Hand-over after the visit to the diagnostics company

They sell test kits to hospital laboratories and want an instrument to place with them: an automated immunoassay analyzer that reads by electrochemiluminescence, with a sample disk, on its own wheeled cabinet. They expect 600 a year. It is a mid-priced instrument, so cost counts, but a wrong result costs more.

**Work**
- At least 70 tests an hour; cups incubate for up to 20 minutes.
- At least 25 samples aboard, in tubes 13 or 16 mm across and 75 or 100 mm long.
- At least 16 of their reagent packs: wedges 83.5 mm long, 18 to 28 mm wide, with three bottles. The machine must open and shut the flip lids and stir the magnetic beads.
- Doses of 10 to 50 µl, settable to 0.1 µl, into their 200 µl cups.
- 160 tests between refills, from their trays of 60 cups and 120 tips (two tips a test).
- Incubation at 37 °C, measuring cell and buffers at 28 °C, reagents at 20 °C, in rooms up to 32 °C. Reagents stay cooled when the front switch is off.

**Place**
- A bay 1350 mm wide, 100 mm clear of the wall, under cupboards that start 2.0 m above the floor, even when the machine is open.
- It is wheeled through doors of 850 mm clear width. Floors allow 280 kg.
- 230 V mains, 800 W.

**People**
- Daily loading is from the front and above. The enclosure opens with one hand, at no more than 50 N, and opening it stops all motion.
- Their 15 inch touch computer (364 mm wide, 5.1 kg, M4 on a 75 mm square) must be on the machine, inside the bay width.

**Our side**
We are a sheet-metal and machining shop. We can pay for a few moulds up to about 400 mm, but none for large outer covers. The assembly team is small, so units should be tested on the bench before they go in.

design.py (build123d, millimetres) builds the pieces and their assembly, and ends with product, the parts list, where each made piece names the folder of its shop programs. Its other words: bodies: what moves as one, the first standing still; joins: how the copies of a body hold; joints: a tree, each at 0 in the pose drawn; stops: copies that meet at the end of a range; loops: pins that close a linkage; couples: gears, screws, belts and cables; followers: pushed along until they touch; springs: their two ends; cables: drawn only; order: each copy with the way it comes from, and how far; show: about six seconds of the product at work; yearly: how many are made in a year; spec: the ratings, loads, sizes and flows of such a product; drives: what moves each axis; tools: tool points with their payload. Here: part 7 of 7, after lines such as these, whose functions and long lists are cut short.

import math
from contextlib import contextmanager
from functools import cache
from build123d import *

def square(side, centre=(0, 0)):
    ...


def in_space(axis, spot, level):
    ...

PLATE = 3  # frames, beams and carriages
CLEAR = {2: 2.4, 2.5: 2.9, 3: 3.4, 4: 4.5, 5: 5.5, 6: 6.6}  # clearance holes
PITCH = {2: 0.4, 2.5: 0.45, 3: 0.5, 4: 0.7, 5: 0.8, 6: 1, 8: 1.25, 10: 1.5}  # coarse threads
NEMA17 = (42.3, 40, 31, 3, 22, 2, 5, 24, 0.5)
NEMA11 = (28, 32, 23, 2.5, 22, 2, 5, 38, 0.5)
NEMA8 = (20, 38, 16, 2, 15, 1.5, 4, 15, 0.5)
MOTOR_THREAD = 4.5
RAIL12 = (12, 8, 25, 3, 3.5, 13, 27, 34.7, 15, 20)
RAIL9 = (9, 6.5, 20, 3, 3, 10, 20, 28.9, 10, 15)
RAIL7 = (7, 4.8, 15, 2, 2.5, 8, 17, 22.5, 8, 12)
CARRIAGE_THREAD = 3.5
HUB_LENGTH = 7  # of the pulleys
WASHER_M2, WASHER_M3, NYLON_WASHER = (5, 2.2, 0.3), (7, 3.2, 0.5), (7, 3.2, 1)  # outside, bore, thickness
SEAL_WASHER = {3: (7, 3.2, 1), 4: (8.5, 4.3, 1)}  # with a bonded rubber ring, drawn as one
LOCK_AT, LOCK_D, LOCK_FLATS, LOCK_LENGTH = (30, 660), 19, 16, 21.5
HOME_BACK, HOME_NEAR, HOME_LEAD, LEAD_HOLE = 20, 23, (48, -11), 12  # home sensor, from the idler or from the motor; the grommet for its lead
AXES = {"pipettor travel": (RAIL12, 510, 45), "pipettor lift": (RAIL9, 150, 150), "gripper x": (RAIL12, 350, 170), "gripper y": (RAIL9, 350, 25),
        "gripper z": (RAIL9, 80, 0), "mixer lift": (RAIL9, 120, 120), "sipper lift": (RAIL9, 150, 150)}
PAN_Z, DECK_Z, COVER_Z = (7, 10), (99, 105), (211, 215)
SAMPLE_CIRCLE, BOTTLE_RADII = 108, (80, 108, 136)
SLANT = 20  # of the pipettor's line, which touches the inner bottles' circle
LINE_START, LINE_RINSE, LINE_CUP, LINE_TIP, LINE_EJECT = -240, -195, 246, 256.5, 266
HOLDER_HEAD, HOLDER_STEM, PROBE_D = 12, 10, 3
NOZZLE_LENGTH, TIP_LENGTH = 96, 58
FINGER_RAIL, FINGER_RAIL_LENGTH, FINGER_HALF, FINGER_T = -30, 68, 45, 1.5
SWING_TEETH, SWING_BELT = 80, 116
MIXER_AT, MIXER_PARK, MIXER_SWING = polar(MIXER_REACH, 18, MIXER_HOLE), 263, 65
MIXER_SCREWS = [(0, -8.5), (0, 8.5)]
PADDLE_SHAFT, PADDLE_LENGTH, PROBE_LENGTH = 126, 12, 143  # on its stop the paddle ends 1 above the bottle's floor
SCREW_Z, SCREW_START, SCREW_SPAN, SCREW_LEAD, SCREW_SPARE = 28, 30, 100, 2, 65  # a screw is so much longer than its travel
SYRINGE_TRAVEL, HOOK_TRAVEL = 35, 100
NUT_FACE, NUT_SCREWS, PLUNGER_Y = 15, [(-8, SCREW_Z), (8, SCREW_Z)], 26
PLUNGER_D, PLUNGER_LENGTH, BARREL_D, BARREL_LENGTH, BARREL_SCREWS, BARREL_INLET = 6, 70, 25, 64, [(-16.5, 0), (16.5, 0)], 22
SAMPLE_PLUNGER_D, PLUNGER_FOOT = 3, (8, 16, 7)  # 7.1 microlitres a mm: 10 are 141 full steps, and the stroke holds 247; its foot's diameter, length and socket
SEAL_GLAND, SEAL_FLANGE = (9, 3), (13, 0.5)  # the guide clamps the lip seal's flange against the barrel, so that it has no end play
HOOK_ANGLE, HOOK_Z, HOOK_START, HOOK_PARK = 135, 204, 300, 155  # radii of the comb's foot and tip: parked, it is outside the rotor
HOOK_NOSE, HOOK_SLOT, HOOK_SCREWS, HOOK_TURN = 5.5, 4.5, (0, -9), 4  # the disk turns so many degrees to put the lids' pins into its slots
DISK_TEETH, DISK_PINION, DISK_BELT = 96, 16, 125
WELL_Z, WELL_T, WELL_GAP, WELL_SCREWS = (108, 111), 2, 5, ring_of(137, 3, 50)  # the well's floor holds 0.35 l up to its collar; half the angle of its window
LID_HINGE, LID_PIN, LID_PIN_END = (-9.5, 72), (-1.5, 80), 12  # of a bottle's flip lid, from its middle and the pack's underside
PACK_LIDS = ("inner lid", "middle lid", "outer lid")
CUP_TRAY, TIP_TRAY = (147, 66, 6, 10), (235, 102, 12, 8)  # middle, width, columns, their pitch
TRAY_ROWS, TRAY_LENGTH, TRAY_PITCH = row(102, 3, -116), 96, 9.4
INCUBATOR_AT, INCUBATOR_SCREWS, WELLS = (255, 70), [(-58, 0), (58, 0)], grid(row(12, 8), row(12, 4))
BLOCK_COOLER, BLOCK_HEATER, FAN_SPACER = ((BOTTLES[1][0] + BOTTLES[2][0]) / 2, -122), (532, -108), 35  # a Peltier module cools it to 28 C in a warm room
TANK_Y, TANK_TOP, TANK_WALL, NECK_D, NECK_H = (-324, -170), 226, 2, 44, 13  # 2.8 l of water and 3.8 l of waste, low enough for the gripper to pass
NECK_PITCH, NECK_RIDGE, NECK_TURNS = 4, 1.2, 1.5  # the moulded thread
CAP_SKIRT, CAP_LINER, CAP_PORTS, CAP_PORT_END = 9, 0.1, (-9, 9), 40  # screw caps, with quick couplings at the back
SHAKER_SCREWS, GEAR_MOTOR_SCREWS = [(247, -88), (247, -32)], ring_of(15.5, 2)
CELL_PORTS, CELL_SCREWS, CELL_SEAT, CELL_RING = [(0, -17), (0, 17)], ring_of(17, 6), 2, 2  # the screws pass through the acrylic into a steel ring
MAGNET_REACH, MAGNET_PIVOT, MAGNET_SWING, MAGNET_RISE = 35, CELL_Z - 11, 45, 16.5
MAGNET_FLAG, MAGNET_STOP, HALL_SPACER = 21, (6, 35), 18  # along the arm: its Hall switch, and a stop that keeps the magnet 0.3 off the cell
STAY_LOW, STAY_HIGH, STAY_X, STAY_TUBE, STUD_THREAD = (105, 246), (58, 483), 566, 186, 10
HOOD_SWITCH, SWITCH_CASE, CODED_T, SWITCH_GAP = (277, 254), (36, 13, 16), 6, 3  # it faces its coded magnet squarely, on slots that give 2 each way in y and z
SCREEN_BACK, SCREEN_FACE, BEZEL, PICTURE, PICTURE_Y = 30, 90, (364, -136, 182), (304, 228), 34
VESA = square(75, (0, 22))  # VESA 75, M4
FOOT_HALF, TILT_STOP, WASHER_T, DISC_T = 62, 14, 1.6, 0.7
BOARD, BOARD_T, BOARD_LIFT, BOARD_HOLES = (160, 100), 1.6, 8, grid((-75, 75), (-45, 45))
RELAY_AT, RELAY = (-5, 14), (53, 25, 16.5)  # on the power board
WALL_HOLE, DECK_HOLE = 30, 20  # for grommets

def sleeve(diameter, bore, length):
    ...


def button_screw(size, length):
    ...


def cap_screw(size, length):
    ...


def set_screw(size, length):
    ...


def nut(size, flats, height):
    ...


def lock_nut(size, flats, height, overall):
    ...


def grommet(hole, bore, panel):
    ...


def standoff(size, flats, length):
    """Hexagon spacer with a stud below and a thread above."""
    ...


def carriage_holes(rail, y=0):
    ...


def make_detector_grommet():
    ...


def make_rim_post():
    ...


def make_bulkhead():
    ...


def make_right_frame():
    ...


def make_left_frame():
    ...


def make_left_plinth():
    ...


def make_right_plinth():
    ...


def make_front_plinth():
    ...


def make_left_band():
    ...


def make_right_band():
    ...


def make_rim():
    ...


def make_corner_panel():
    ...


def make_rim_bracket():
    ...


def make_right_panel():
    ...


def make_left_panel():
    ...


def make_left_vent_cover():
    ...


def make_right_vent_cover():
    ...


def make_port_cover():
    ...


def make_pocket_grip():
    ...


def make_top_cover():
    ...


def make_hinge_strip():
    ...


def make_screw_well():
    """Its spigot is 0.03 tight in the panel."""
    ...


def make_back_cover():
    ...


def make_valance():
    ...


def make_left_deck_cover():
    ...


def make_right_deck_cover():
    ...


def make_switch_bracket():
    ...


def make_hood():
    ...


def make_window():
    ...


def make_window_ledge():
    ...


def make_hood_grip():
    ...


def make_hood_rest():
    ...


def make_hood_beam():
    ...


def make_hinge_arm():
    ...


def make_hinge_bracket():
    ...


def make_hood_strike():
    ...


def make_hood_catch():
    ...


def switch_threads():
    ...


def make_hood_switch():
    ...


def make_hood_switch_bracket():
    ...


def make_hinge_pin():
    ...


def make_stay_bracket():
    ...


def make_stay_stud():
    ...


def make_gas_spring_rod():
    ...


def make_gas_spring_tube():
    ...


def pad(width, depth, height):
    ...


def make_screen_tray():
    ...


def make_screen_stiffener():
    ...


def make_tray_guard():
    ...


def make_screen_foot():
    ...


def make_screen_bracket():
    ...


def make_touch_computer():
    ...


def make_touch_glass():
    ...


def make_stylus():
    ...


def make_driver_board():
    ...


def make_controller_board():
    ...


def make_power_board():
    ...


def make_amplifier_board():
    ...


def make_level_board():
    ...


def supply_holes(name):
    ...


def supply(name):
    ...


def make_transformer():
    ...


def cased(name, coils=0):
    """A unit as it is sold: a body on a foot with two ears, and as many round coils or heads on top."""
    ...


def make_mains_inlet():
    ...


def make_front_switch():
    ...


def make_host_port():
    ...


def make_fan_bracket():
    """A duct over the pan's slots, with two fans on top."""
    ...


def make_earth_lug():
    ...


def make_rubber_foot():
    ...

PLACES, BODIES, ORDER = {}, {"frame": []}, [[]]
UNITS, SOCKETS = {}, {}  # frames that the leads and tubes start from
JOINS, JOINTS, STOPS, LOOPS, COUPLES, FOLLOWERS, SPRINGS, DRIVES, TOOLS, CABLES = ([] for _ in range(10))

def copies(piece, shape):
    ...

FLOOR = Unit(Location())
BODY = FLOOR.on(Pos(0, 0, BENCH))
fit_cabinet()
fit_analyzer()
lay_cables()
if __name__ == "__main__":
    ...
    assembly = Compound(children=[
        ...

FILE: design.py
        *copies("Rim post", make_rim_post()),  # Rim post
        *copies("Bulkhead", make_bulkhead()),  # Bulkhead
        *copies("Left frame", make_left_frame()),  # Left frame
        *copies("Right frame", make_right_frame()),  # Right frame
        *copies("Left plinth", make_left_plinth()),  # Left plinth
        *copies("Front plinth", make_front_plinth()),  # Front plinth
        *copies("Right plinth", make_right_plinth()),  # Right plinth
        *copies("Left band", make_left_band()),  # Left band
        *copies("Right band", make_right_band()),  # Right band
        *copies("Corner panel", make_corner_panel()),  # Corner panel
        *copies("Rim bracket", make_rim_bracket()),  # Rim bracket
        *copies("Rim", make_rim()),  # Rim
        *copies("Left panel", make_left_panel()),  # Left panel
        *copies("Right panel", make_right_panel()),  # Right panel
        *copies("Left vent cover", make_left_vent_cover()),  # Left vent cover
        *copies("Right vent cover", make_right_vent_cover()),  # Right vent cover
        *copies("Port cover", make_port_cover()),  # Port cover
        *copies("Top cover", make_top_cover()),  # Top cover
        *copies("Hinge strip", make_hinge_strip()),  # Hinge strip
        *copies("Screw well", make_screw_well()),  # Screw well
        *copies("Back cover", make_back_cover()),  # Back cover
        *copies("Valance", make_valance()),  # Valance
        *copies("Left deck cover", make_left_deck_cover()),  # Left deck cover
        *copies("Right deck cover", make_right_deck_cover()),  # Right deck cover
        *copies("Switch bracket", make_switch_bracket()),  # Switch bracket
        *copies("Hood", make_hood()),  # Hood
        *copies("Window", make_window()),  # Window
        *copies("Window ledge", make_window_ledge()),  # Window ledge
        *copies("Hood rest", make_hood_rest()),  # Hood rest
        *copies("Hood grip", make_hood_grip()),  # Hood grip
        *copies("Hood beam", make_hood_beam()),  # Hood beam
        *copies("Hinge arm", make_hinge_arm()),  # Hinge arm
        *copies("Stay bracket", make_stay_bracket()),  # Stay bracket
        *copies("Screen stiffener", make_screen_stiffener()),  # Screen stiffener
        *copies("Hinge bracket", make_hinge_bracket()),  # Hinge bracket
        *copies("Hinge pin", make_hinge_pin()),  # Hinge pin
        *copies("Stay stud", make_stay_stud()),  # Stay stud
        *copies("Stud nut", nut(6, 10, 5.2)),  # Stud nut
        *copies("Screen tray", make_screen_tray()),  # Screen tray
        *copies("Tray guard", make_tray_guard()),  # Tray guard
        *copies("Screen foot", make_screen_foot()),  # Screen foot
        *copies("Screen bracket", make_screen_bracket()),  # Screen bracket
        *copies("Rubber foot", make_rubber_foot()),  # Rubber foot
        *copies("Pocket grip", make_pocket_grip()),  # Pocket grip
        *copies("Panel spacer", standoff(4, 7, 20)),  # Panel spacer
        *copies("Hood switch", make_hood_switch()),  # Hood switch
        *copies("Hood magnet", pad(*SWITCH_CASE[::2], CODED_T)),  # Hood magnet
        *copies("Hood switch bracket", make_hood_switch_bracket()),  # Hood switch bracket
        *copies("Hood strike", make_hood_strike()),  # Hood strike
        *copies("Hood catch", make_hood_catch()),  # Hood catch
        *copies("Gas spring rod", make_gas_spring_rod()),  # Gas spring rod
        *copies("Gas spring tube", make_gas_spring_tube()),  # Gas spring tube
        *copies("Touch computer", make_touch_computer()),  # Touch computer
        *copies("Touch glass", make_touch_glass()),  # Touch glass
        *copies("Stylus", make_stylus()),  # Stylus
        *copies("Friction washer", sleeve(22, 6.4, WASHER_T)),  # Friction washer
        *copies("Disc spring", sleeve(12.5, 6.2, DISC_T)),  # Disc spring
        *copies("Tilt nut", lock_nut(6, 10, 5.2, 7)),  # Tilt nut
        *copies("Driver board", make_driver_board()),  # Driver board
        *copies("Controller board", make_controller_board()),  # Controller board
        *copies("Power board", make_power_board()),  # Power board
        *copies("Motor relay", pad(*RELAY)),  # Motor relay
        *copies("Amplifier board", make_amplifier_board()),  # Amplifier board
        *copies("Level board", make_level_board()),  # Level board
        *copies("Fan bracket", make_fan_bracket()),  # Fan bracket
        *copies("Board spacer", standoff(3, 5.5, BOARD_LIFT)),  # Board spacer
        *copies("Hall spacer", standoff(3, 5.5, HALL_SPACER)),  # Hall spacer
        *copies("Fan spacer", standoff(3, 5.5, FAN_SPACER)),  # Fan spacer
        *copies("Supply 24 V", supply("Supply 24 V")),  # Supply 24 V
        *copies("Supply 5 V", supply("Supply 5 V")),  # Supply 5 V
        *copies("Supply 12 V", supply("Supply 12 V")),  # Supply 12 V
        *copies("Transformer", make_transformer()),  # Transformer
        *copies("Mains filter", cased("Mains filter")),  # Mains filter
        *copies("Water pump", cased("Water pump", 2)),  # Water pump
        *copies("Valve block", cased("Valve block", 3)),  # Valve block
        *copies("Pinch valve", cased("Pinch valve", 1)),  # Pinch valve
        *copies("Pressure sensor", cased("Pressure sensor", 1)),  # Pressure sensor
        *copies("High voltage module", cased("High voltage module")),  # High voltage module
        *copies("Drive contactor", cased("Drive contactor")),  # Drive contactor
        *copies("Mains inlet", make_mains_inlet()),  # Mains inlet
        *copies("Front switch", make_front_switch()),  # Front switch
        *copies("Host port", make_host_port()),  # Host port
        *copies("Earth lug", make_earth_lug()),  # Earth lug
        *copies("Lock washer", sleeve(8, 4.3, 0.6)),  # Lock washer
        *copies("Washer M2", sleeve(*WASHER_M2)),  # Washer M2
        *copies("Washer M3", sleeve(*WASHER_M3)),  # Washer M3
        *copies("Nylon washer", sleeve(*NYLON_WASHER)),  # Nylon washer
        *copies("Sealing washer M3", sleeve(*SEAL_WASHER[3])),  # Sealing washer M3
        *copies("Sealing washer M4", sleeve(*SEAL_WASHER[4])),  # Sealing washer M4
        *copies("Well spacer", sleeve(10, CLEAR[4], WELL_Z[0] - DECK_Z[1])),  # Well spacer
        *copies("Grommet", grommet(WALL_HOLE, 26, PLATE)),  # Grommet
        *copies("Deck grommet", grommet(DECK_HOLE, 15, DECK_Z[1] - DECK_Z[0])),  # Deck grommet
        *copies("Small grommet", grommet(LEAD_HOLE, 8, PLATE)),  # Small grommet
        *copies("Detector grommet", make_detector_grommet()),  # Detector grommet
        *copies("Button screw M3x12", button_screw(3, 12)),  # Button screw M3x12
        *copies("Button screw M3x20", button_screw(3, 20)),  # Button screw M3x20
        *copies("Button screw M3x30", button_screw(3, 30)),  # Button screw M3x30
        *copies("Button screw M3x5", button_screw(3, 5)),  # Button screw M3x5
        *copies("Button screw M3x6", button_screw(3, 6)),  # Button screw M3x6
        *copies("Button screw M3x8", button_screw(3, 8)),  # Button screw M3x8
        *copies("Button screw M4x10", button_screw(4, 10)),  # Button screw M4x10
        *copies("Button screw M4x12", button_screw(4, 12)),  # Button screw M4x12
        *copies("Button screw M4x16", button_screw(4, 16)),  # Button screw M4x16
        *copies("Button screw M4x30", button_screw(4, 30)),  # Button screw M4x30
        *copies("Button screw M4x5", button_screw(4, 5)),  # Button screw M4x5
        *copies("Button screw M4x6", button_screw(4, 6)),  # Button screw M4x6
        *copies("Button screw M4x8", button_screw(4, 8)),  # Button screw M4x8
        *copies("Button screw M5x12", button_screw(5, 12)),  # Button screw M5x12
        *copies("Button screw M5x16", button_screw(5, 16)),  # Button screw M5x16
        *copies("Button screw M5x6", button_screw(5, 6)),  # Button screw M5x6
        *copies("Button screw M5x8", button_screw(5, 8)),  # Button screw M5x8
        *copies("Cap screw M2.5x6", cap_screw(2.5, 6)),  # Cap screw M2.5x6
        *copies("Cap screw M2x4", cap_screw(2, 4)),  # Cap screw M2x4
        *copies("Cap screw M2x5", cap_screw(2, 5)),  # Cap screw M2x5
        *copies("Cap screw M2x16", cap_screw(2, 16)),  # Cap screw M2x16
        *copies("Cap screw M3x16", cap_screw(3, 16)),  # Cap screw M3x16
        *copies("Cap screw M3x45", cap_screw(3, 45)),  # Cap screw M3x45
        *copies("Cap screw M3x12", cap_screw(3, 12)),  # Cap screw M3x12
        *copies("Cap screw M3x5", cap_screw(3, 5)),  # Cap screw M3x5
        *copies("Cap screw M3x6", cap_screw(3, 6)),  # Cap screw M3x6
        *copies("Cap screw M3x8", cap_screw(3, 8)),  # Cap screw M3x8
        *copies("Cap screw M4x40", cap_screw(4, 40)),  # Cap screw M4x40
        *copies("Cap screw M4x5", cap_screw(4, 5)),  # Cap screw M4x5
        *copies("Cap screw M4x8", cap_screw(4, 8)),  # Cap screw M4x8
        *copies("Cap screw M5x12", cap_screw(5, 12)),  # Cap screw M5x12
        *copies("Cap screw M5x5", cap_screw(5, 5)),  # Cap screw M5x5
        *copies("Cap screw M5x6", cap_screw(5, 6)),  # Cap screw M5x6
        *copies("Cap screw M6x16", cap_screw(6, 16)),  # Cap screw M6x16
        *copies("Set screw M3x4", set_screw(3, 4)),  # Set screw M3x4
        *copies("Set screw M3x5", set_screw(3, 5)),  # Set screw M3x5
        *copies("Set screw M4x6", set_screw(4, 6)),  # Set screw M4x6
    ])

STEEL, STAINLESS, ALU, ALU_SHEET, ACETAL = "steel DC01", "stainless steel 304", "aluminium 6061-T6", "aluminium 5052-H32", "acetal (POM)"
WHITE, CABINET, CHARCOAL, IVORY, ZINC = "#ebebee paint", "#dfe0e7 paint", "#34363c paint", "#e6e6df plastic", "zinc steel"


def made(material, finish, **more):
    return {"material": material, "finish": finish, **more}


def bought(name, finish, grams, threads=None, material="steel"):
    return {"bought": name, "material": material, "finish": finish, "grams": grams, **({"threads": threads} if threads else {})}


def thread(size, start, end, male=False, pitch=None):
    return {"male": male, "d": size, "pitch": pitch or PITCH[size], "from": list(start), "to": list(end)}


def tapped_holes(size, axis, spots, mouth, floor):
    return [thread(size, in_space(axis, spot, mouth), in_space(axis, spot, floor)) for spot in spots]


STEPPER_56 = "hybrid stepper motor 56 x 56, 1.2 N m, 2 A, with connector"
STEPPER_42 = "hybrid stepper motor 42 x 40, 0.42 N m, 1.7 A, with connector"
BRAKE_STEPPER = "hybrid stepper motor 42 x 40, 0.42 N m, 1.7 A, with connector and power-off brake 24 V 3 W, 0.25 N m"
REAGENT_PACK = "reagent pack of three bottles with flip lids"
TOUCH_LATCH = "push-to-open magnetic touch latch 38 x 32, 12 N, trips at 2 mm, throws 9 mm"
GAS_SPRING = "gas spring with eyes 8/18, stroke 150, length 385, 80 N, oil-damped over its last 30 mm"
STEPPER_28 = "hybrid stepper motor 28 x 32, 0.1 N m, 0.9 A, long shaft"
STEPPER_20 = "hybrid stepper motor 20 x 38, 0.04 N m, 0.6 A, with connector"
SCREW_STEPPER, OPENER_STEPPER = (f"stepper 42 x 40 with lead screw Tr8 x 2, {travel + SCREW_SPARE} long, and anti-backlash nut, 1.7 A" for travel in (SYRINGE_TRAVEL, HOOK_TRAVEL))


def belt_of(kind, length):
    return {**bought(f"endless toothed belt {kind}, {length} long", "black rubber", round(length / 130, 1), material="rubber"), "flexible": True}


def rail_of(rail, length):
    return bought(f"miniature ball rail {rail[0]} with carriage, {length} long", "ground steel", round(length * rail[0] * rail[1] / 150))


def carriage_of(rail, length):
    return {**rail_of(rail, length), "grams": round(rail[6] * rail[7] / 30), "threads": tapped_holes(rail[3], "Z", carriage_holes(rail), rail[5], rail[5] - CARRIAGE_THREAD)}


def spacer_of(size, length):
    return bought(f"hexagon spacer M{size} x {length}, stud and thread", "brass", round(size * size * length / 50 + 0.5, 1),
                  [thread(size, (0, 0, 0), (0, 0, -6), True), thread(size, (0, 0, length), (0, 0, length - 7))], "brass")

def grommet_of(hole, bore, panel):
    return bought(f"push-in rubber grommet, hole {hole}, bore {bore}, panel {panel}", "black rubber", round(hole / 10), material="rubber")


def lip_seal_of(diameter):
    return bought(f"flanged, spring-energised PTFE lip seal {diameter} x {SEAL_GLAND[0]} x {SEAL_GLAND[1]}", "white plastic", 0.3, material="PTFE")


def neck_threads(mouth, male=False):
    """The moulded thread of a tank's neck, or of the cap that is screwed tight on it."""
    return [thread(NECK_D + 2 * NECK_RIDGE, (0, 0, mouth), (0, 0, mouth + CAP_LINER - CAP_SKIRT), male, NECK_PITCH)]


def cap_of(level):
    return bought(f"vented screw cap 44 with bail, quick coupling and {level}-level float switch", "#2d62a8 plastic", 45, neck_threads(-CAP_LINER), "PP")


def supply_of(name, rating, grams):
    return bought(f"cased switch-mode supply {rating}", "aluminium", grams, tapped_holes(4, "Z", supply_holes(name), 0, 4), "aluminium")


SCREW_STANDARDS = {"Button": "ISO7380", "Cap": "ISO4762", "Set": "ISO4026"}
PIECES = {
    "Stepper 56": bought(STEPPER_56, "black paint", 680),
    "Stepper 56 shaft": bought(STEPPER_56, "ground steel", 7),
    "Stepper 42": bought(STEPPER_42, "black paint", 276, tapped_holes(3, "Z", square(NEMA17[2]), 0, -MOTOR_THREAD)),
    "Stepper 42 shaft": bought(STEPPER_42, "ground steel", 4),
    "Brake stepper": bought(BRAKE_STEPPER, "black paint", 430, tapped_holes(3, "Z", square(NEMA17[2]), 0, -MOTOR_THREAD)),
    "Brake stepper shaft": bought(BRAKE_STEPPER, "ground steel", 4),
    "Stepper 28": bought(STEPPER_28, "black paint", 140, tapped_holes(2.5, "Z", square(NEMA11[2]), 0, -MOTOR_THREAD)),
    "Stepper 28 shaft": bought(STEPPER_28, "ground steel", 7),
    "Stepper 20": bought(STEPPER_20, "black paint", 58, tapped_holes(2, "Z", square(NEMA8[2]), 0, -MOTOR_THREAD)),
    "Stepper 20 shaft": bought(STEPPER_20, "ground steel", 2),
    "Fork sensor": bought("slotted photo sensor 5 V, gap 3, with connector", "black plastic", 2, material="PC"),
    "Hall switch": bought("Hall switch 5 V, flat case", "black plastic", 1, material="PA6"),
    "Flag magnet": {"bought": "MAGNET 4x2"},
    "Fan": bought("tube-axial fan 120 mm, 24 V 4 W", "black plastic", 170, material="PBT-GF30"),
    "Small fan": bought("tube-axial fan 60 mm, 24 V 1.5 W", "black plastic", 60, material="PBT-GF30"),
    "Tube fitting": bought("flangeless tube fitting M6, for tube 2", "#c9b48a plastic", 1, [thread(6, (0, 0, -5), (0, 0, 1), True)], "PEEK"),
    "Hose tail": bought("hose barb M5, for hose 2.5 x 4", "white plastic", 0.5, [thread(5, (0, 0, -6), (0, 0, 0), True)], "PP"),
    "Hose elbow": bought("barbed elbow M5, for hose 2 x 3", "white plastic", 0.5, [thread(5, (0, -7, 0), (0, -3.5, 0), True)], "PP"),
    "Rubber stop": bought("buffer sleeve 8 x 9 on a steel core", "black rubber", 1, material="steel"),
    "Clinch nut M4": {"bought": "CLINCH M4"},
    "Clinch nut M5": {"bought": "CLINCH M5"},
    "Cabinet side": made(STEEL, CABINET),
    "Cabinet back": made(STEEL, CABINET),
    "Cabinet top": made(STEEL, CABINET),
    "Cabinet floor": made(STEEL, CABINET),
    "Cabinet sill": made("mild steel S235", CABINET),
    "Cabinet post": made("mild steel S235", CABINET),
    "Cabinet rail": made("mild steel S235", CABINET),
    "Cabinet beam": made("mild steel S235", CABINET),
    "Right door": made(STEEL, CABINET),
    "Left door": made(STEEL, CABINET),
    "Door end": made(STEEL, CABINET),
    "Shoulder bush": made("brass C360", "brass"),
    "Thrust washer": made(ACETAL, "white plastic"),
    "Lock cam": made(STAINLESS, "stainless steel"),
    "Lock barrel": bought("quarter-turn cylinder lock 19 x 20", "dark grey paint", 20, [thread(LOCK_D, (0, 0, 0), (0, 0, 1 - LOCK_LENGTH), True, 1)], "zinc"),
    "Lock plug": bought("quarter-turn cylinder lock 19 x 20", "chrome", 15, tapped_holes(5, "Z", [(0, 0)], -LOCK_LENGTH - 1.8, 7 - LOCK_LENGTH), "brass"),
    "Lock nut": bought("thin nut M19 x 1", "zinc steel", 3, [thread(LOCK_D, (0, 0, 0), (0, 0, 3), False, 1)]),
    "Castor fork": bought("low heavy-duty plate castor 50, 70 high, 150 kg", "zinc steel", 240),
    "Castor wheel": bought("low heavy-duty plate castor 50, 70 high, 150 kg", "grey plastic", 55, material="PA6"),
    "Levelling foot": bought("adjustable foot M10 x 80, base 40", "black plastic", 75, [thread(10, (0, 0, 24), (0, 0, 100), True)]),
    "Rivet nut": bought("blind rivet nut M10, flat head", "zinc steel", 8, tapped_holes(10, "Z", [(0, 0)], 1.5, -14)),
    "Side plug": bought("rectangular blanking plug 32 x 12", "black plastic", 2, material="PA6"),
    "Slider 9": made(ALU, "aluminium"),
    "Slider 12": made(ALU, "aluminium"),
    "Belt clamp": made(STAINLESS, "stainless steel"),
    "Idler pin": made("brass C360", "brass"),
    "Cable carrier": made(STEEL, ZINC),
    "Cable trough": made(STEEL, ZINC),
    "Cable clamp": bought("flat cable clamp, 18 wide, rubber-lined", "black plastic", 2, material="PA6"),
    "Lead clip": bought("twin saddle clip for two leads of 3", "black plastic", 1, material="PA6"),
    "Pipettor beam": made(STEEL, ZINC),
    "Pipettor post": made(ALU, "aluminium"),
    "Pipettor lift plate": made(ALU_SHEET, "aluminium"),
    "Nozzle arm": made(ALU_SHEET, "aluminium"),
    "Probe holder": made(ACETAL, "black plastic", threads=[thread(8, (0, 0, -HOLDER_STEM), (0, 0, -2), True)]),
    "Nozzle": made("stainless steel 316", "stainless steel"),
    "Gripper beam": made(STEEL, ZINC),
    "Gripper post": made(ALU, "aluminium"),
    "Gripper arm": made(ALU_SHEET, "aluminium"),
    "Gripper arm root": made(ALU, "aluminium"),
    "Gripper lift plate": made(ALU_SHEET, "aluminium"),
    "Gripper head": made(STAINLESS, "stainless steel"),
    "Finger": made(STAINLESS, "stainless steel"),
    "Finger vane": made(STAINLESS, "stainless steel"),
    "Spring post": made("stainless steel 303", "stainless steel"),
    "Finger spring": made(STAINLESS, "stainless steel"),
    "Finger cam": made("brass C360", "brass"),
    "Cam stop": {"bought": "ISO2338 2x8"},
    "Mixer tower": made(STEEL, ZINC),
    "Sipper tower": made(STEEL, ZINC),
    "Swing bracket": made(ALU_SHEET, "aluminium"),
    "Swing housing": made(ALU, "aluminium"),
    "Swing post": made("stainless steel 303", "stainless steel"),
    "Mixer arm": made(ALU, "aluminium"),
    "Sipper arm": made(ALU, "aluminium"),
    "Sipper probe": made("stainless steel 316", "stainless steel"),
    "Paddle coupling": made("brass C360", "brass"),
    "Paddle shaft": made("stainless steel 316", "stainless steel"),
    "Paddle": made(ACETAL, "white plastic"),
    "Syringe frame": made(STEEL, ZINC),
    "Cap opener frame": made(STEEL, ZINC),
    "Cap opener post": made(ALU, "aluminium"),
    "Nut bracket": made(STAINLESS, "stainless steel"),
    "Plunger": made("stainless steel 316", "stainless steel"),
    "Sample plunger": made("stainless steel 316", "stainless steel"),
    "Plunger foot": made("stainless steel 303", "stainless steel"),
    "Plunger guide": made(ACETAL, "white plastic"),
    "Sample plunger guide": made(ACETAL, "white plastic"),
    "Syringe barrel": made("acrylic", "clear"),
    "Cap hook": made(STAINLESS, "stainless steel"),
    "Plunger seal": lip_seal_of(PLUNGER_D),
    "Sample plunger seal": lip_seal_of(SAMPLE_PLUNGER_D),
    "Pipette tip": bought("conductive pipette tip, 200 microlitres", "black plastic", 0.3, material="PP"),
    "Holder nut": {"bought": "ISO4035 M8"},
    "Well nut": {"bought": "ISO4035 M10"},
    "Lift spring": bought("spring reel with steel cord, 3 N, 150 travel, a million strokes", "black plastic", 16, material="PA6"),
    "E-clip 6": {"bought": "DIN6799 6"},
    "Shim ring": bought("shim washer 8 x 10.4 x 1", "steel", 0.3),
    "Bearing 688 outer": {"bought": "BEARING 688"},
    "Bearing 688 inner": {"bought": "BEARING 688"},
    "Pulley 20": bought("toothed pulley GT2, 20 teeth, bore 5", "aluminium", 6, tapped_holes(3, "X", [(0, HUB_LENGTH / 2)], 2.5, 8), ALU),
    "Pulley 80": bought("toothed pulley GT2, 80 teeth, bore 8", "aluminium", 50, tapped_holes(3, "X", [(0, HUB_LENGTH / 2)], 4, 10), ALU),
    "Idler": bought("toothed idler GT2, 20 teeth, on ball bearings, bore 5", "aluminium", 4, material=ALU),
    "Swing belt": belt_of("GT2, 6 wide", 2 * SWING_BELT),
    "Belt 1164": belt_of("GT2, 6 wide", 1164),
    "Belt 844": belt_of("GT2, 6 wide", 844),
    "Belt 444": belt_of("GT2, 6 wide", 444),
    "Belt 384": belt_of("GT2, 6 wide", 384),
    "Belt 304": belt_of("GT2, 6 wide", 304),
    "Rail 544": rail_of(RAIL12, 544),
    "Carriage 544": carriage_of(RAIL12, 544),
    "Rail 384": rail_of(RAIL12, 384),
    "Carriage 384": carriage_of(RAIL12, 384),
    "Rail 378": rail_of(RAIL9, 378),
    "Carriage 378": carriage_of(RAIL9, 378),
    "Rail 178": rail_of(RAIL9, 178),
    "Carriage 178": carriage_of(RAIL9, 178),
    "Rail 148": rail_of(RAIL9, 148),
    "Carriage 148": carriage_of(RAIL9, 148),
    "Rail 128": rail_of(RAIL9, 128),
    "Carriage 128": carriage_of(RAIL9, 128),
    "Rail 108": rail_of(RAIL9, 108),
    "Carriage 108": carriage_of(RAIL9, 108),
    "Rail 63": rail_of(RAIL9, 63),
    "Carriage 63": carriage_of(RAIL9, 63),
    "Finger rail": rail_of(RAIL7, FINGER_RAIL_LENGTH),
    "Finger carriage": carriage_of(RAIL7, FINGER_RAIL_LENGTH),
    "Mixer motor": bought("DC motor 24 x 15, 12 V, 1500 rpm under load", "zinc steel", 22, tapped_holes(2, "Z", MIXER_SCREWS, 0, 2.5)),
    "Mixer motor shaft": bought("DC motor 24 x 15, 12 V, 1500 rpm under load", "ground steel", 0.35),
    "Screw motor": bought(SCREW_STEPPER, "black paint", 276, tapped_holes(3, "Z", square(NEMA17[2]), 0, -MOTOR_THREAD)),
    "Lead screw": bought(SCREW_STEPPER, "rolled steel", 34),
    "Lead nut": bought(SCREW_STEPPER, "brass", 14, tapped_holes(3, "Z", [(y, 0) for y, _ in NUT_SCREWS], 0, -3.5), "brass"),
    "Opener motor": bought(OPENER_STEPPER, "black paint", 276, tapped_holes(3, "Z", square(NEMA17[2]), 0, -MOTOR_THREAD)),
    "Opener screw": bought(OPENER_STEPPER, "rolled steel", 56),
    "Opener nut": bought(OPENER_STEPPER, "brass", 14, tapped_holes(3, "Z", [(y, 0) for y, _ in NUT_SCREWS], 0, -3.5), "brass"),
    "Drive bridge": made(STEEL, ZINC),
    "Bearing housing": made(ALU, "aluminium"),
    "Disk spindle": made("stainless steel 303", "stainless steel"),
    "Disk hub": made(ALU, "aluminium"),
    "Index disc": made(STAINLESS, "stainless steel"),
    "Sensor bracket": made(STEEL, ZINC),
    "Sample base": made(ALU_SHEET, "aluminium"),
    "Sample disk": made("ABS", IVORY),
    "Tube spring": made("rubber CR", "black rubber"),
    "Sample well": made("ABS", IVORY),
    "Well window": made("acrylic", "clear"),
    "Well collar": made("ABS", IVORY),
    "Well floor": made("ABS", IVORY),
    "Reagent tub": made("aluminium 1050-H14", "aluminium"),
    "Spill collar": made("ABS", IVORY),
    "Tub drain": made("ABS", IVORY),
    "Tub jacket": made("foam", "black foam"),
    "Tub pad": made("foam", "black foam"),
    "Tub ring": made("ABS", IVORY),
    "Tub window": made("acrylic", "clear"),
    "Insulating spacer": made(ACETAL, "white plastic"),
    "Insulating post": made(ACETAL, "white plastic"),
    "Heat sink": made("aluminium 6063-T6", "aluminium"),
    "Reagent rotor": made("ABS", "dark grey plastic"),
    "Reagent lid": made("ABS", IVORY),
    "Lid strip": made("ABS", IVORY),
    "Lid collar": made("ABS", IVORY),
    "Lid liner": made("foam", "black foam"),
    "Lid plate": made("ABS", IVORY),
    "Lid knob": made("ABS", IVORY),
    "Lid latch": made(STAINLESS, "stainless steel"),
    "Latch stop": {"bought": "ISO2338 3x6"},
    "Latch washer": bought("flat rubber washer 16.5 x 30 x 2", "black rubber", 1, material="rubber EPDM"),
    "Tray seat": made(ALU_SHEET, "black paint"),
    "Incubator": made(ALU, "aluminium"),
    "Cup station": made(ACETAL, "white plastic"),
    "Pipetting station": made(ACETAL, "white plastic"),
    "Tip stripper": made(STAINLESS, "stainless steel"),
    "Waste chute": made(STAINLESS, "stainless steel"),
    "Rinse well": made("PP", "white plastic", threads=[thread(10, (0, 0, -14), (0, 0, -2.5), True)]),
    "Bottle block": made(ALU, "aluminium"),
    "Water tank": made("HDPE", "white plastic", threads=neck_threads(TANK_TOP - PAN_Z[1] + NECK_H, True)),
    "Waste tank": made("HDPE", "white plastic", threads=neck_threads(TANK_TOP - PAN_Z[1] + NECK_H, True)),
    "Waste bay": made(STEEL, CHARCOAL),
    "Flap": made("ABS V0", WHITE),
    "Flap skirt": made("ABS V0", CHARCOAL),
    "Flap rib": made("ABS V0", IVORY),
    "Shaker plate": made(ALU_SHEET, "aluminium"),
    "Shaker bracket": made(STEEL, ZINC),
    "Eccentric": made("brass C360", "brass"),
    "Waste drawer": made("stainless steel 430", "stainless steel"),
    "Drawer handle": made(STAINLESS, "stainless steel"),
    "Waste box": made("ABS", "black plastic"),
    "Waste box lid": made("ABS", "black plastic"),
    "Detector box": made(ALU, WHITE, inside="black paint"),
    "Detector cover": made(ALU_SHEET, WHITE),
    "Detector seal": made("foam", "black foam"),
    "Cell holder": made(ALU, "black paint"),
    "Cell base": made("acrylic", "clear"),
    "Cell spacer": made("silicone", "white rubber"),
    "Cell shim": made("PET", "white plastic"),
    "Cell window": made("acrylic", "clear"),
    "Cell ring": made(STAINLESS, "stainless steel"),
    "Photomultiplier sleeve": made(ALU, "black paint"),
    "Photomultiplier pad": made("foam", "black foam"),
    "Magnet arm": made(ALU, "aluminium"),
    "Bearing 6001 outer": {"bought": "BEARING 6001"},
    "Bearing 6001 inner": {"bought": "BEARING 6001"},
    "Drive pin": {"bought": "ISO2338 3x12"},
    "Station dowel": {"bought": "ISO2338 3x12"},
    "Bridge dowel": {"bought": "ISO2338 6x12"},
    "Disk pin": {"bought": "ISO2338 4x8"},
    "Spindle shim": bought("shim washer 12 x 17 x 1", "steel", 1),
    "Pulley 96": bought("toothed pulley HTD 3M, 96 teeth, bore 12", "aluminium", 190, tapped_holes(3, "X", [(0, HUB_LENGTH / 2)], 6, 11), ALU),
    "Pulley 16": bought("toothed pulley HTD 3M, 16 teeth, bore 6.35", "aluminium", 7, tapped_holes(3, "X", [(0, HUB_LENGTH / 2)], 3.2, 8), ALU),
    "Disk belt": belt_of("HTD 3M, 9 wide", 3 * DISK_BELT),
    "Thumb screw": bought("knurled thumb screw M6 x 12, high head", "stainless steel", 28, [thread(6, (0, 0, 0), (0, 0, -12), True)], STAINLESS),
    "Sample tube": {**bought("sample tube 13 x 100", "clear", 5, material="PET"), "prop": True},
    "Barcode reader": bought("barcode and 2D code reader, 5 V", "black plastic", 120, material="ABS"),
    "Peltier cooler": bought("thermoelectric module 40 x 40, 12 V 36 W", "white plastic", 24, material="ceramic"),
    "Block cooler": bought("thermoelectric module 40 x 40, 24 V 24 W", "white plastic", 24, material="ceramic"),
    "Tub thermistor": bought("thermistor 10k in a flat case", "black plastic", 1, material="PBT-GF30"),
    "Detector thermistor": bought("thermistor 10k, 0.1 K, in a sleeve 2.9 x 8", "stainless steel", 0.3, material="stainless steel 304"),
    "Sleeve jacket": bought("foam pipe insulation, bore 34, 84 long", "black foam", 2, material="foam"),
    "Reagent pack": {**bought(REAGENT_PACK, "white plastic", 60, material="PP"), "prop": True},
    "Pack lid": bought(REAGENT_PACK, "white plastic", 0.5, material="PP"),
    "Cup tray": {**bought("tray of 60 assay cups", "white plastic", 45, material="PP"), "prop": True},
    "Tip tray": {**bought("tray of 120 pipette tips", "#2a2a2c plastic", 70, material="PP"), "prop": True},
    "Assay cup": {**bought("assay cup, 200 microlitres", "white plastic", 0.4, material="PP"), "prop": True},
    "Foil heater": bought("foil heater 24 V 40 W with thermistor and thermal fuse", "#b5651d plastic", 12, material="silicone"),
    "System bottle": {**bought("bottle of buffer or cleaner, full", "white plastic", 290, material="HDPE"), "prop": True},
    "Tank cap": cap_of("low"),  # it switches with 0.5 l of water left, and the waste cap with 3.4 l in its tank
    "Waste cap": cap_of("high"),
    "Flap catch": bought(TOUCH_LATCH, "#5a2a22 plastic", 11, material="PA6"),
    "Catch plunger": bought(TOUCH_LATCH, "#5a2a22 plastic", 6, material="PA6"),
    "Flap strike": bought("steel strike 24 x 10", "zinc steel", 2),
    "Gear motor": bought("spur gear motor 37, 24 V, 360 rpm, 0.1 N m", "zinc steel", 150, tapped_holes(3, "Z", GEAR_MOTOR_SCREWS, 0, -5)),
    "Gear motor shaft": bought("spur gear motor 37, 24 V, 360 rpm, 0.1 N m", "ground steel", 6),
    "Working electrode": {"bought": "platinum foil 4.5 x 4.5 with lead", "finish": "stainless steel"},
    "Counter electrode": {"bought": "platinum foil 4 x 1.5 with lead", "finish": "stainless steel"},
    "Reference electrode": bought("flow-through Ag/AgCl reference electrode, M6", "#c9b48a plastic", 6, [thread(6, (0, 0, -5), (0, 0, 1), True)], "PEEK"),
    "Photomultiplier": bought("end-window photomultiplier 28, with divider socket", "clear", 70, material="glass"),
    "Drawer magnet": {"bought": "MAGNET 10x3"},
    "Capture magnet": {"bought": "MAGNET 5x5"},
    "Magnet stop": bought("round pillar 6 x 35 with an M3 stud and a hexagon socket", "brass", 8, [thread(3, (0, 0, 0), (0, 0, -6), True)], "brass"),
    "Detector spacer": bought("nylon spacer 4.5 x 10 x 3", "white plastic", 0.2, material="PA6"),
    "Base pan": made(STEEL, ZINC),
    "Deck": made("mild steel S235", ZINC),
    "Deck post": made(ALU, "aluminium"),
    "Cover post": made(ALU, "aluminium"),
    "Rim post": made(ALU, "aluminium"),
    "Bulkhead": made(STEEL, ZINC),
    "Left frame": made(STEEL, ZINC),
    "Right frame": made(STEEL, ZINC),
    "Left plinth": made("ABS V0", CHARCOAL),
    "Front plinth": made("ABS V0", CHARCOAL),
    "Right plinth": made("ABS V0", CHARCOAL),
    "Left band": made("ABS V0", WHITE),
    "Right band": made("ABS V0", WHITE),
    "Corner panel": made("ABS V0", WHITE),
    "Rim bracket": made(STEEL, ZINC),
    "Rim": made("ABS V0", WHITE),
    "Left panel": made(STEEL, WHITE),
    "Right panel": made(STEEL, WHITE),
    "Left vent cover": made(STEEL, WHITE),
    "Right vent cover": made(STEEL, WHITE),
    "Port cover": made(STEEL, WHITE),
    "Top cover": made(STEEL, WHITE),
    "Hinge strip": made("ABS V0", WHITE),
    "Screw well": made("free-cutting steel 11SMnPb30", ZINC),
    "Back cover": made(STEEL, WHITE),
    "Valance": made(STEEL, WHITE),
    "Left deck cover": made("ABS V0", IVORY),
    "Right deck cover": made("ABS V0", IVORY),
    "Switch bracket": made(STEEL, "#55585c paint"),
    "Hood": made("ABS V0", WHITE),
    "Window": made("acrylic", "#0b86a6 clear"),
    "Window ledge": made("ABS V0", IVORY),
    "Hood rest": made("ABS V0", IVORY),
    "Hood grip": made("ABS V0", WHITE),
    "Hood beam": made("structural steel S355", WHITE),
    "Hinge arm": made("structural steel S355", WHITE),
    "Stay bracket": made("structural steel S355", WHITE),
    "Screen stiffener": made(STEEL, WHITE),
    "Hinge bracket": made("structural steel S355", ZINC),
    "Hinge pin": made("stainless steel 303", "stainless steel"),
    "Stay stud": made("stainless steel 303", "stainless steel", threads=[thread(6, (0, 0, -STUD_THREAD), (0, 0, -1.5), True)]),
    "Stud nut": {"bought": "ISO4032 M6"},
    "Screen tray": made("ABS V0", WHITE),
    "Tray guard": made("ABS V0", WHITE),
    "Screen foot": made(STAINLESS, "stainless steel"),
    "Screen bracket": made(STAINLESS, "stainless steel"),
    "Rubber foot": {"bought": "FOOT 30x7"},
    "Pocket grip": bought("push-in pocket handle 104 x 28", WHITE, 14, material="ABS"),
    "Panel spacer": spacer_of(4, 20),
    "Hood switch": bought("coded magnetic safety switch, 24 V 0.5 A, sure to close at 5 mm, with connector", "black plastic", 20, tapped_holes(3, "Z", switch_threads(), 0, 6), material="PBT-GF30"),
    "Hood magnet": bought("coded magnet for the safety switch", "black plastic", 10, material="PBT-GF30"),
    "Hood switch bracket": made(ALU_SHEET, "aluminium"),
    "Hood strike": made(STEEL, ZINC),
    "Hood catch": bought("ferrite pot magnet 20 x 7, counterbored, 30 N", "zinc steel", 11),
    "Gas spring rod": bought(GAS_SPRING, "chrome", 80),
    "Gas spring tube": bought(GAS_SPRING, "black paint", 130),
    "Touch computer": bought("15 inch touch panel computer, 12 V 45 W", "#f0f0ee plastic", 4700, tapped_holes(4, "Z", VESA, SCREEN_BACK, SCREEN_BACK + 8), "ABS"),
    "Touch glass": bought("15 inch touch panel computer, 12 V 45 W", "#3476ad plastic", 400, material="glass"),
    "Stylus": bought("touch pen in its self-adhesive holder", "black plastic", 15, material="ABS"),
    "Friction washer": bought("fibre friction washer 6.4 x 22 x 1.6", "black plastic", 1, material="phenolic laminate"),
    "Disc spring": bought("conical spring washer 12.5 x 6.2 x 0.7, pressed flat by 660 N", "blackened steel", 0.5, material="spring steel"),
    "Tilt nut": {"bought": "ISO7040 M6"},
    "Driver board": made("FR4", "green plastic"),
    "Controller board": made("FR4", "green plastic"),
    "Power board": made("FR4", "green plastic"),
    "Motor relay": bought("safety relay with guided contacts, three make and one break, 6 A, coil 24 V 0.5 W", "black plastic", 38, material="PBT-GF30"),
    "Amplifier board": made("FR4", "green plastic"),
    "Level board": made("FR4", "green plastic"),
    "Fan bracket": made(STEEL, ZINC),
    "Board spacer": spacer_of(3, BOARD_LIFT),
    "Hall spacer": spacer_of(3, HALL_SPACER),
    "Fan spacer": spacer_of(3, FAN_SPACER),
    "Supply 24 V": supply_of("Supply 24 V", "24 V 350 W", 760),
    "Supply 5 V": supply_of("Supply 5 V", "5 V 90 W", 340),
    "Supply 12 V": supply_of("Supply 12 V", "12 V 100 W", 340),
    "Transformer": bought("isolating transformer 1000 VA, 100 to 240 V, with thermal fuse", "black paint", 11500),
    "Mains filter": bought("mains filter 250 V 10 A", "zinc steel", 220),
    "Water pump": bought("two-head diaphragm pump with relief valve, 24 V 12 W, 0.6 l/min", "black plastic", 330, material="PP"),
    "Valve block": bought("manifold of three solenoid valves, 24 V 3 W each", "black plastic", 190, material="PEEK"),
    "Pinch valve": bought("solenoid pinch valve 24 V 4 W", "black plastic", 110),
    "Pressure sensor": bought("flow-through pressure sensor, 5 V", "grey plastic", 15, material="PEEK"),
    "High voltage module": bought("shielded photomultiplier supply, 12 V to 1250 V 0.5 mA", "zinc steel", 45),
    "Drive contactor": bought("safety contactor, coil 24 V 4 W, 25 A DC", "grey plastic", 240, material="PA6"),
    "Mains inlet": bought("C14 inlet with two-pole breaker switch, 250 V 10 A", "black plastic", 40, material="PA6"),
    "Front switch": bought("two-pole rocker switch 31 x 25, 16 A", "black plastic", 12, material="PA6"),
    "Host port": bought("D-sub socket, 9 ways", "zinc steel", 8),
    "Earth lug": bought("crimped ring terminal M4, for the earth wire", "brass", 1, material="brass"),
    "Lock washer": bought("serrated lock washer DIN 6798 A4.3", "zinc steel", 0.2),
    "Washer M2": {"bought": "ISO7089 M2"},
    "Washer M3": {"bought": "ISO7089 M3"},
    "Nylon washer": bought("nylon washer 3.2 x 7 x 1", "white plastic", 0.04, material="PA6"),
    "Sealing washer M3": bought("sealing washer M3, nylon with a bonded EPDM ring", "white plastic", 0.1, material="PA6"),
    "Sealing washer M4": bought("sealing washer M4, nylon with a bonded EPDM ring", "white plastic", 0.1, material="PA6"),
    "Well spacer": bought("nylon spacer 4.5 x 10 x 3", "white plastic", 0.2, material="PA6"),
    "Grommet": grommet_of(WALL_HOLE, 26, PLATE),
    "Deck grommet": grommet_of(DECK_HOLE, 15, DECK_Z[1] - DECK_Z[0]),
    "Small grommet": grommet_of(LEAD_HOLE, 8, PLATE),
    "Detector grommet": bought("push-in rubber grommet that seals on four leads, hole 12, panel 3", "black rubber", 1, material="rubber"),
    **{name: {"bought": f"{SCREW_STANDARDS[name.split()[0]]} {name.split()[-1]}"} for name in PLACES if " screw M" in name},
}


def pipettor_at(place):
    return place - LINE_START - AXES["pipettor travel"][2]


def gripper_at(x, y):
    home = next(tool["at"] for tool in TOOLS if tool["on"].startswith("Finger"))
    return {"gripper x": home[0] - x, "gripper y": home[1] - y}


def bottle_at(angle):
    """Where the reagent disk brings its first pack to a bearing."""
    return angle - HOOK_ANGLE + HOOK_TURN


HOOK_IN = HOOK_PARK + HOOK_NOSE - BOTTLE_RADII[0] - LID_PIN[0]  # the comb's slots face the lids' pins
HOOK_OUT, HOOK_PLAY = HOOK_IN + 2 * (LID_PIN[0] - LID_HINGE[0]), 0.8  # the lids stand upright; the play that the comb takes up
SHOW = [{"move": move, "seconds": seconds} for seconds, move in (
    (0.9, {"hood": 60, "lid lock": 90, "cap opener": HOOK_IN}),
    (0.2, {"reagent disk": HOOK_TURN}),
    (0.4, {"cap opener": HOOK_OUT + HOOK_PLAY, **dict.fromkeys(PACK_LIDS, 90)}),
    (0.1, {"cap opener": HOOK_OUT}),
    (0.2, {"reagent disk": 0}),
    (0.6, {"cap opener": 0, "sample disk": 120, **gripper_at(CUP_TRAY[0] + 5, TRAY_ROWS[0]), "sipper swing": 77}),
    (0.6, {"reagent disk": bottle_at(30), "mixer swing": -MIXER_SWING, "pipettor travel": pipettor_at(0)}),
    (0.4, {"mixer lift": -118, "gripper z": 66, "sipper lift": -110}),
    (0.6, {"mixer spin": 1440, "sipper syringe": 30, "fingers": 90, "magnet": -MAGNET_SWING, "waste shaker": 720}),
    (0.4, {"mixer lift": 0, "gripper z": 0, "sipper lift": 0, "fingers": 0}),
    (0.6, {"reagent disk": bottle_at(90 + SLANT), "mixer swing": 0, **gripper_at(*INCUBATOR_AT), "sipper swing": 0, "magnet": 0}),
    (0.4, {"pipettor lift": -110, "gripper z": 60, "sipper lift": -100}),
    (0.3, {"pipettor syringe": 25, "sipper syringe": 0}),
    (0.4, {"pipettor lift": 0, "gripper z": 0, "sipper lift": 0}),
    (0.7, {"sample disk": 240, "reagent disk": 0, "pipettor travel": pipettor_at(LINE_CUP), "gripper x": 0, "gripper y": 0}),
    (0.6, {"pipettor lift": -112, "cap opener": HOOK_OUT}),
    (0.3, {"pipettor syringe": 0, "reagent disk": HOOK_TURN}),
    (0.4, {"pipettor lift": 0, "cap opener": HOOK_IN - HOOK_PLAY, **dict.fromkeys(PACK_LIDS, 0)}),
    (0.2, {"reagent disk": 0}),
    (0.9, {"pipettor travel": 0, "cap opener": 0, "hood": 0}))]


def flow(unit, inlet, outlet, bore):
    return {"of": "water", "bar": 1, "in": UNITS[unit].point(*inlet), "out": UNITS[unit].point(*outlet), "bore": bore}


FLOWS = [flow("pipettor syringe barrel", (0, BARREL_D / 2 + 6, BARREL_INLET), (0, 0, BARREL_LENGTH + 6), 0.2),  # 7.1 microlitres a mm, 0.07 a full step
         flow("nozzle", (0, 0, HOLDER_HEAD + 6), (0, 0, 2 - NOZZLE_LENGTH), 1),
         flow("probe", (0, 0, 4 - PROBE_LENGTH), (0, 0, HOLDER_HEAD + 6), 0.8),
         flow("cell", (*CELL_PORTS[1], -6), (*CELL_PORTS[0], -13), 0.3)]

product = {
    "name": "Immunoassay analyzer with sample disk, on its cabinet",
    "yearly": 600,
    "pieces": {name: piece if "bought" in piece else {"folder": name.lower().replace(" ", "_"), **piece} for name, piece in PIECES.items()},
    "bodies": BODIES,
    "joins": JOINS,
    "joints": JOINTS,
    "stops": STOPS,
    "loops": LOOPS,
    "couples": COUPLES,
    "followers": FOLLOWERS,
    "springs": SPRINGS,
    "drives": DRIVES,
    "tools": TOOLS,
    # Mains: inlet with breaker, filter, 1000 VA transformer, four supplies; the front switch cuts all but the first of them. The earth wire has its own stud on the bulkhead.
    # 24 V A, 14 A, always on: power board (four coolers in series, 1.2 A; behind a 5 A fuse two heaters of 1.7 A and the bottle block's cooler with its fan, 1.1 A; behind a 2.5 A fuse six fans, shaker, pump, four valves and the coils of contactor and motor relay).
    # 24 V B, 14 A: power board, contactor, four driver boards (6 A each at most). The hood's switch lies in the contactor's coil, and so cuts the drives and lets the brakes fall in.
    # It also feeds the coil of the motor relay, which has a make contact each for paddle (12 V), shaker and pump (24 V A); the controller reads its break contact.
    # Each brake (0.13 A) has a switched output on driver 4: it lets go only once its lift's chopper holds, and that chopper's fault line drops it without the processor.
    # 12 V, 8 A: behind a 5 A fuse, on an NV outlet and lead of its own, the screen with its computer (3.75 A).
    # 5 V, 18 A: behind a 3.15 A fuse the controller with the detector's Peltier module (1 A), and behind its 1.1 A resettable fuse the readers and sensors. The controller takes 5 and 12 V by a lead of its own; the ribbons carry only signals.
    # Power board's plugs: VH of two poles for 24 V A, three for the contactor and four for 24 V B; NV for 12 V and the screen; Micro-Fit of two poles for the coolers, three for the controller and four for 5 V.
    # Each stepper has a chopper of up to 1.4 A, set to its motor over the bus, and one loom, which also carries its home sensor. The magnet homes on a Hall switch.
    # The fingers home against a pin; their input reads the two jaw sensors, wired together, which tell whether a cup or tip is held.
    # Every lift homes upward. With the drives cut, brakes hold the mixer and sipper, a spring reel the gripper's head, and the motor's detent the light nozzle arm.
    #   Driver 1: pipettor syringe, sipper syringe, fingers, pipettor lift.   Driver 2: gripper z, gripper y, magnet, gripper x.
    #   Driver 3: pipettor travel, cap opener, reagent disk, sample disk.     Driver 4: sipper swing, mixer swing, sipper lift, mixer lift.
    # Controller, lower edge: high voltage (12 V, on the only PH plug), amplifier, pressure sensor, tank floats, sipper's and pipettor's level boards, sample reader. Its ends: pack reader; detector's Peltier module and thermistor.
    # Controller, upper edge: the RS-485 bus to the drivers and the power board, screen, host port. The other three thermistors go to the power board.
    # Water: tank, pump, then valve 1 to the pipettor's syringe, pressure sensor and nozzle, or valve 3 to the rinse wells. Measuring: sipper, cell, pinch valve, syringe, then valve 2 to waste.
    "cables": CABLES,
    "order": ORDER[0],
    "show": SHOW,
    "spec": {"size": [1200, 730, None], "grams": 241000,
             "volts": 230, "watts": 800, "hot": {"Foil heater-1": 45, "Foil heater-2": 35},  # for 37 and 28 C in the blocks
             "flows": FLOWS},
}
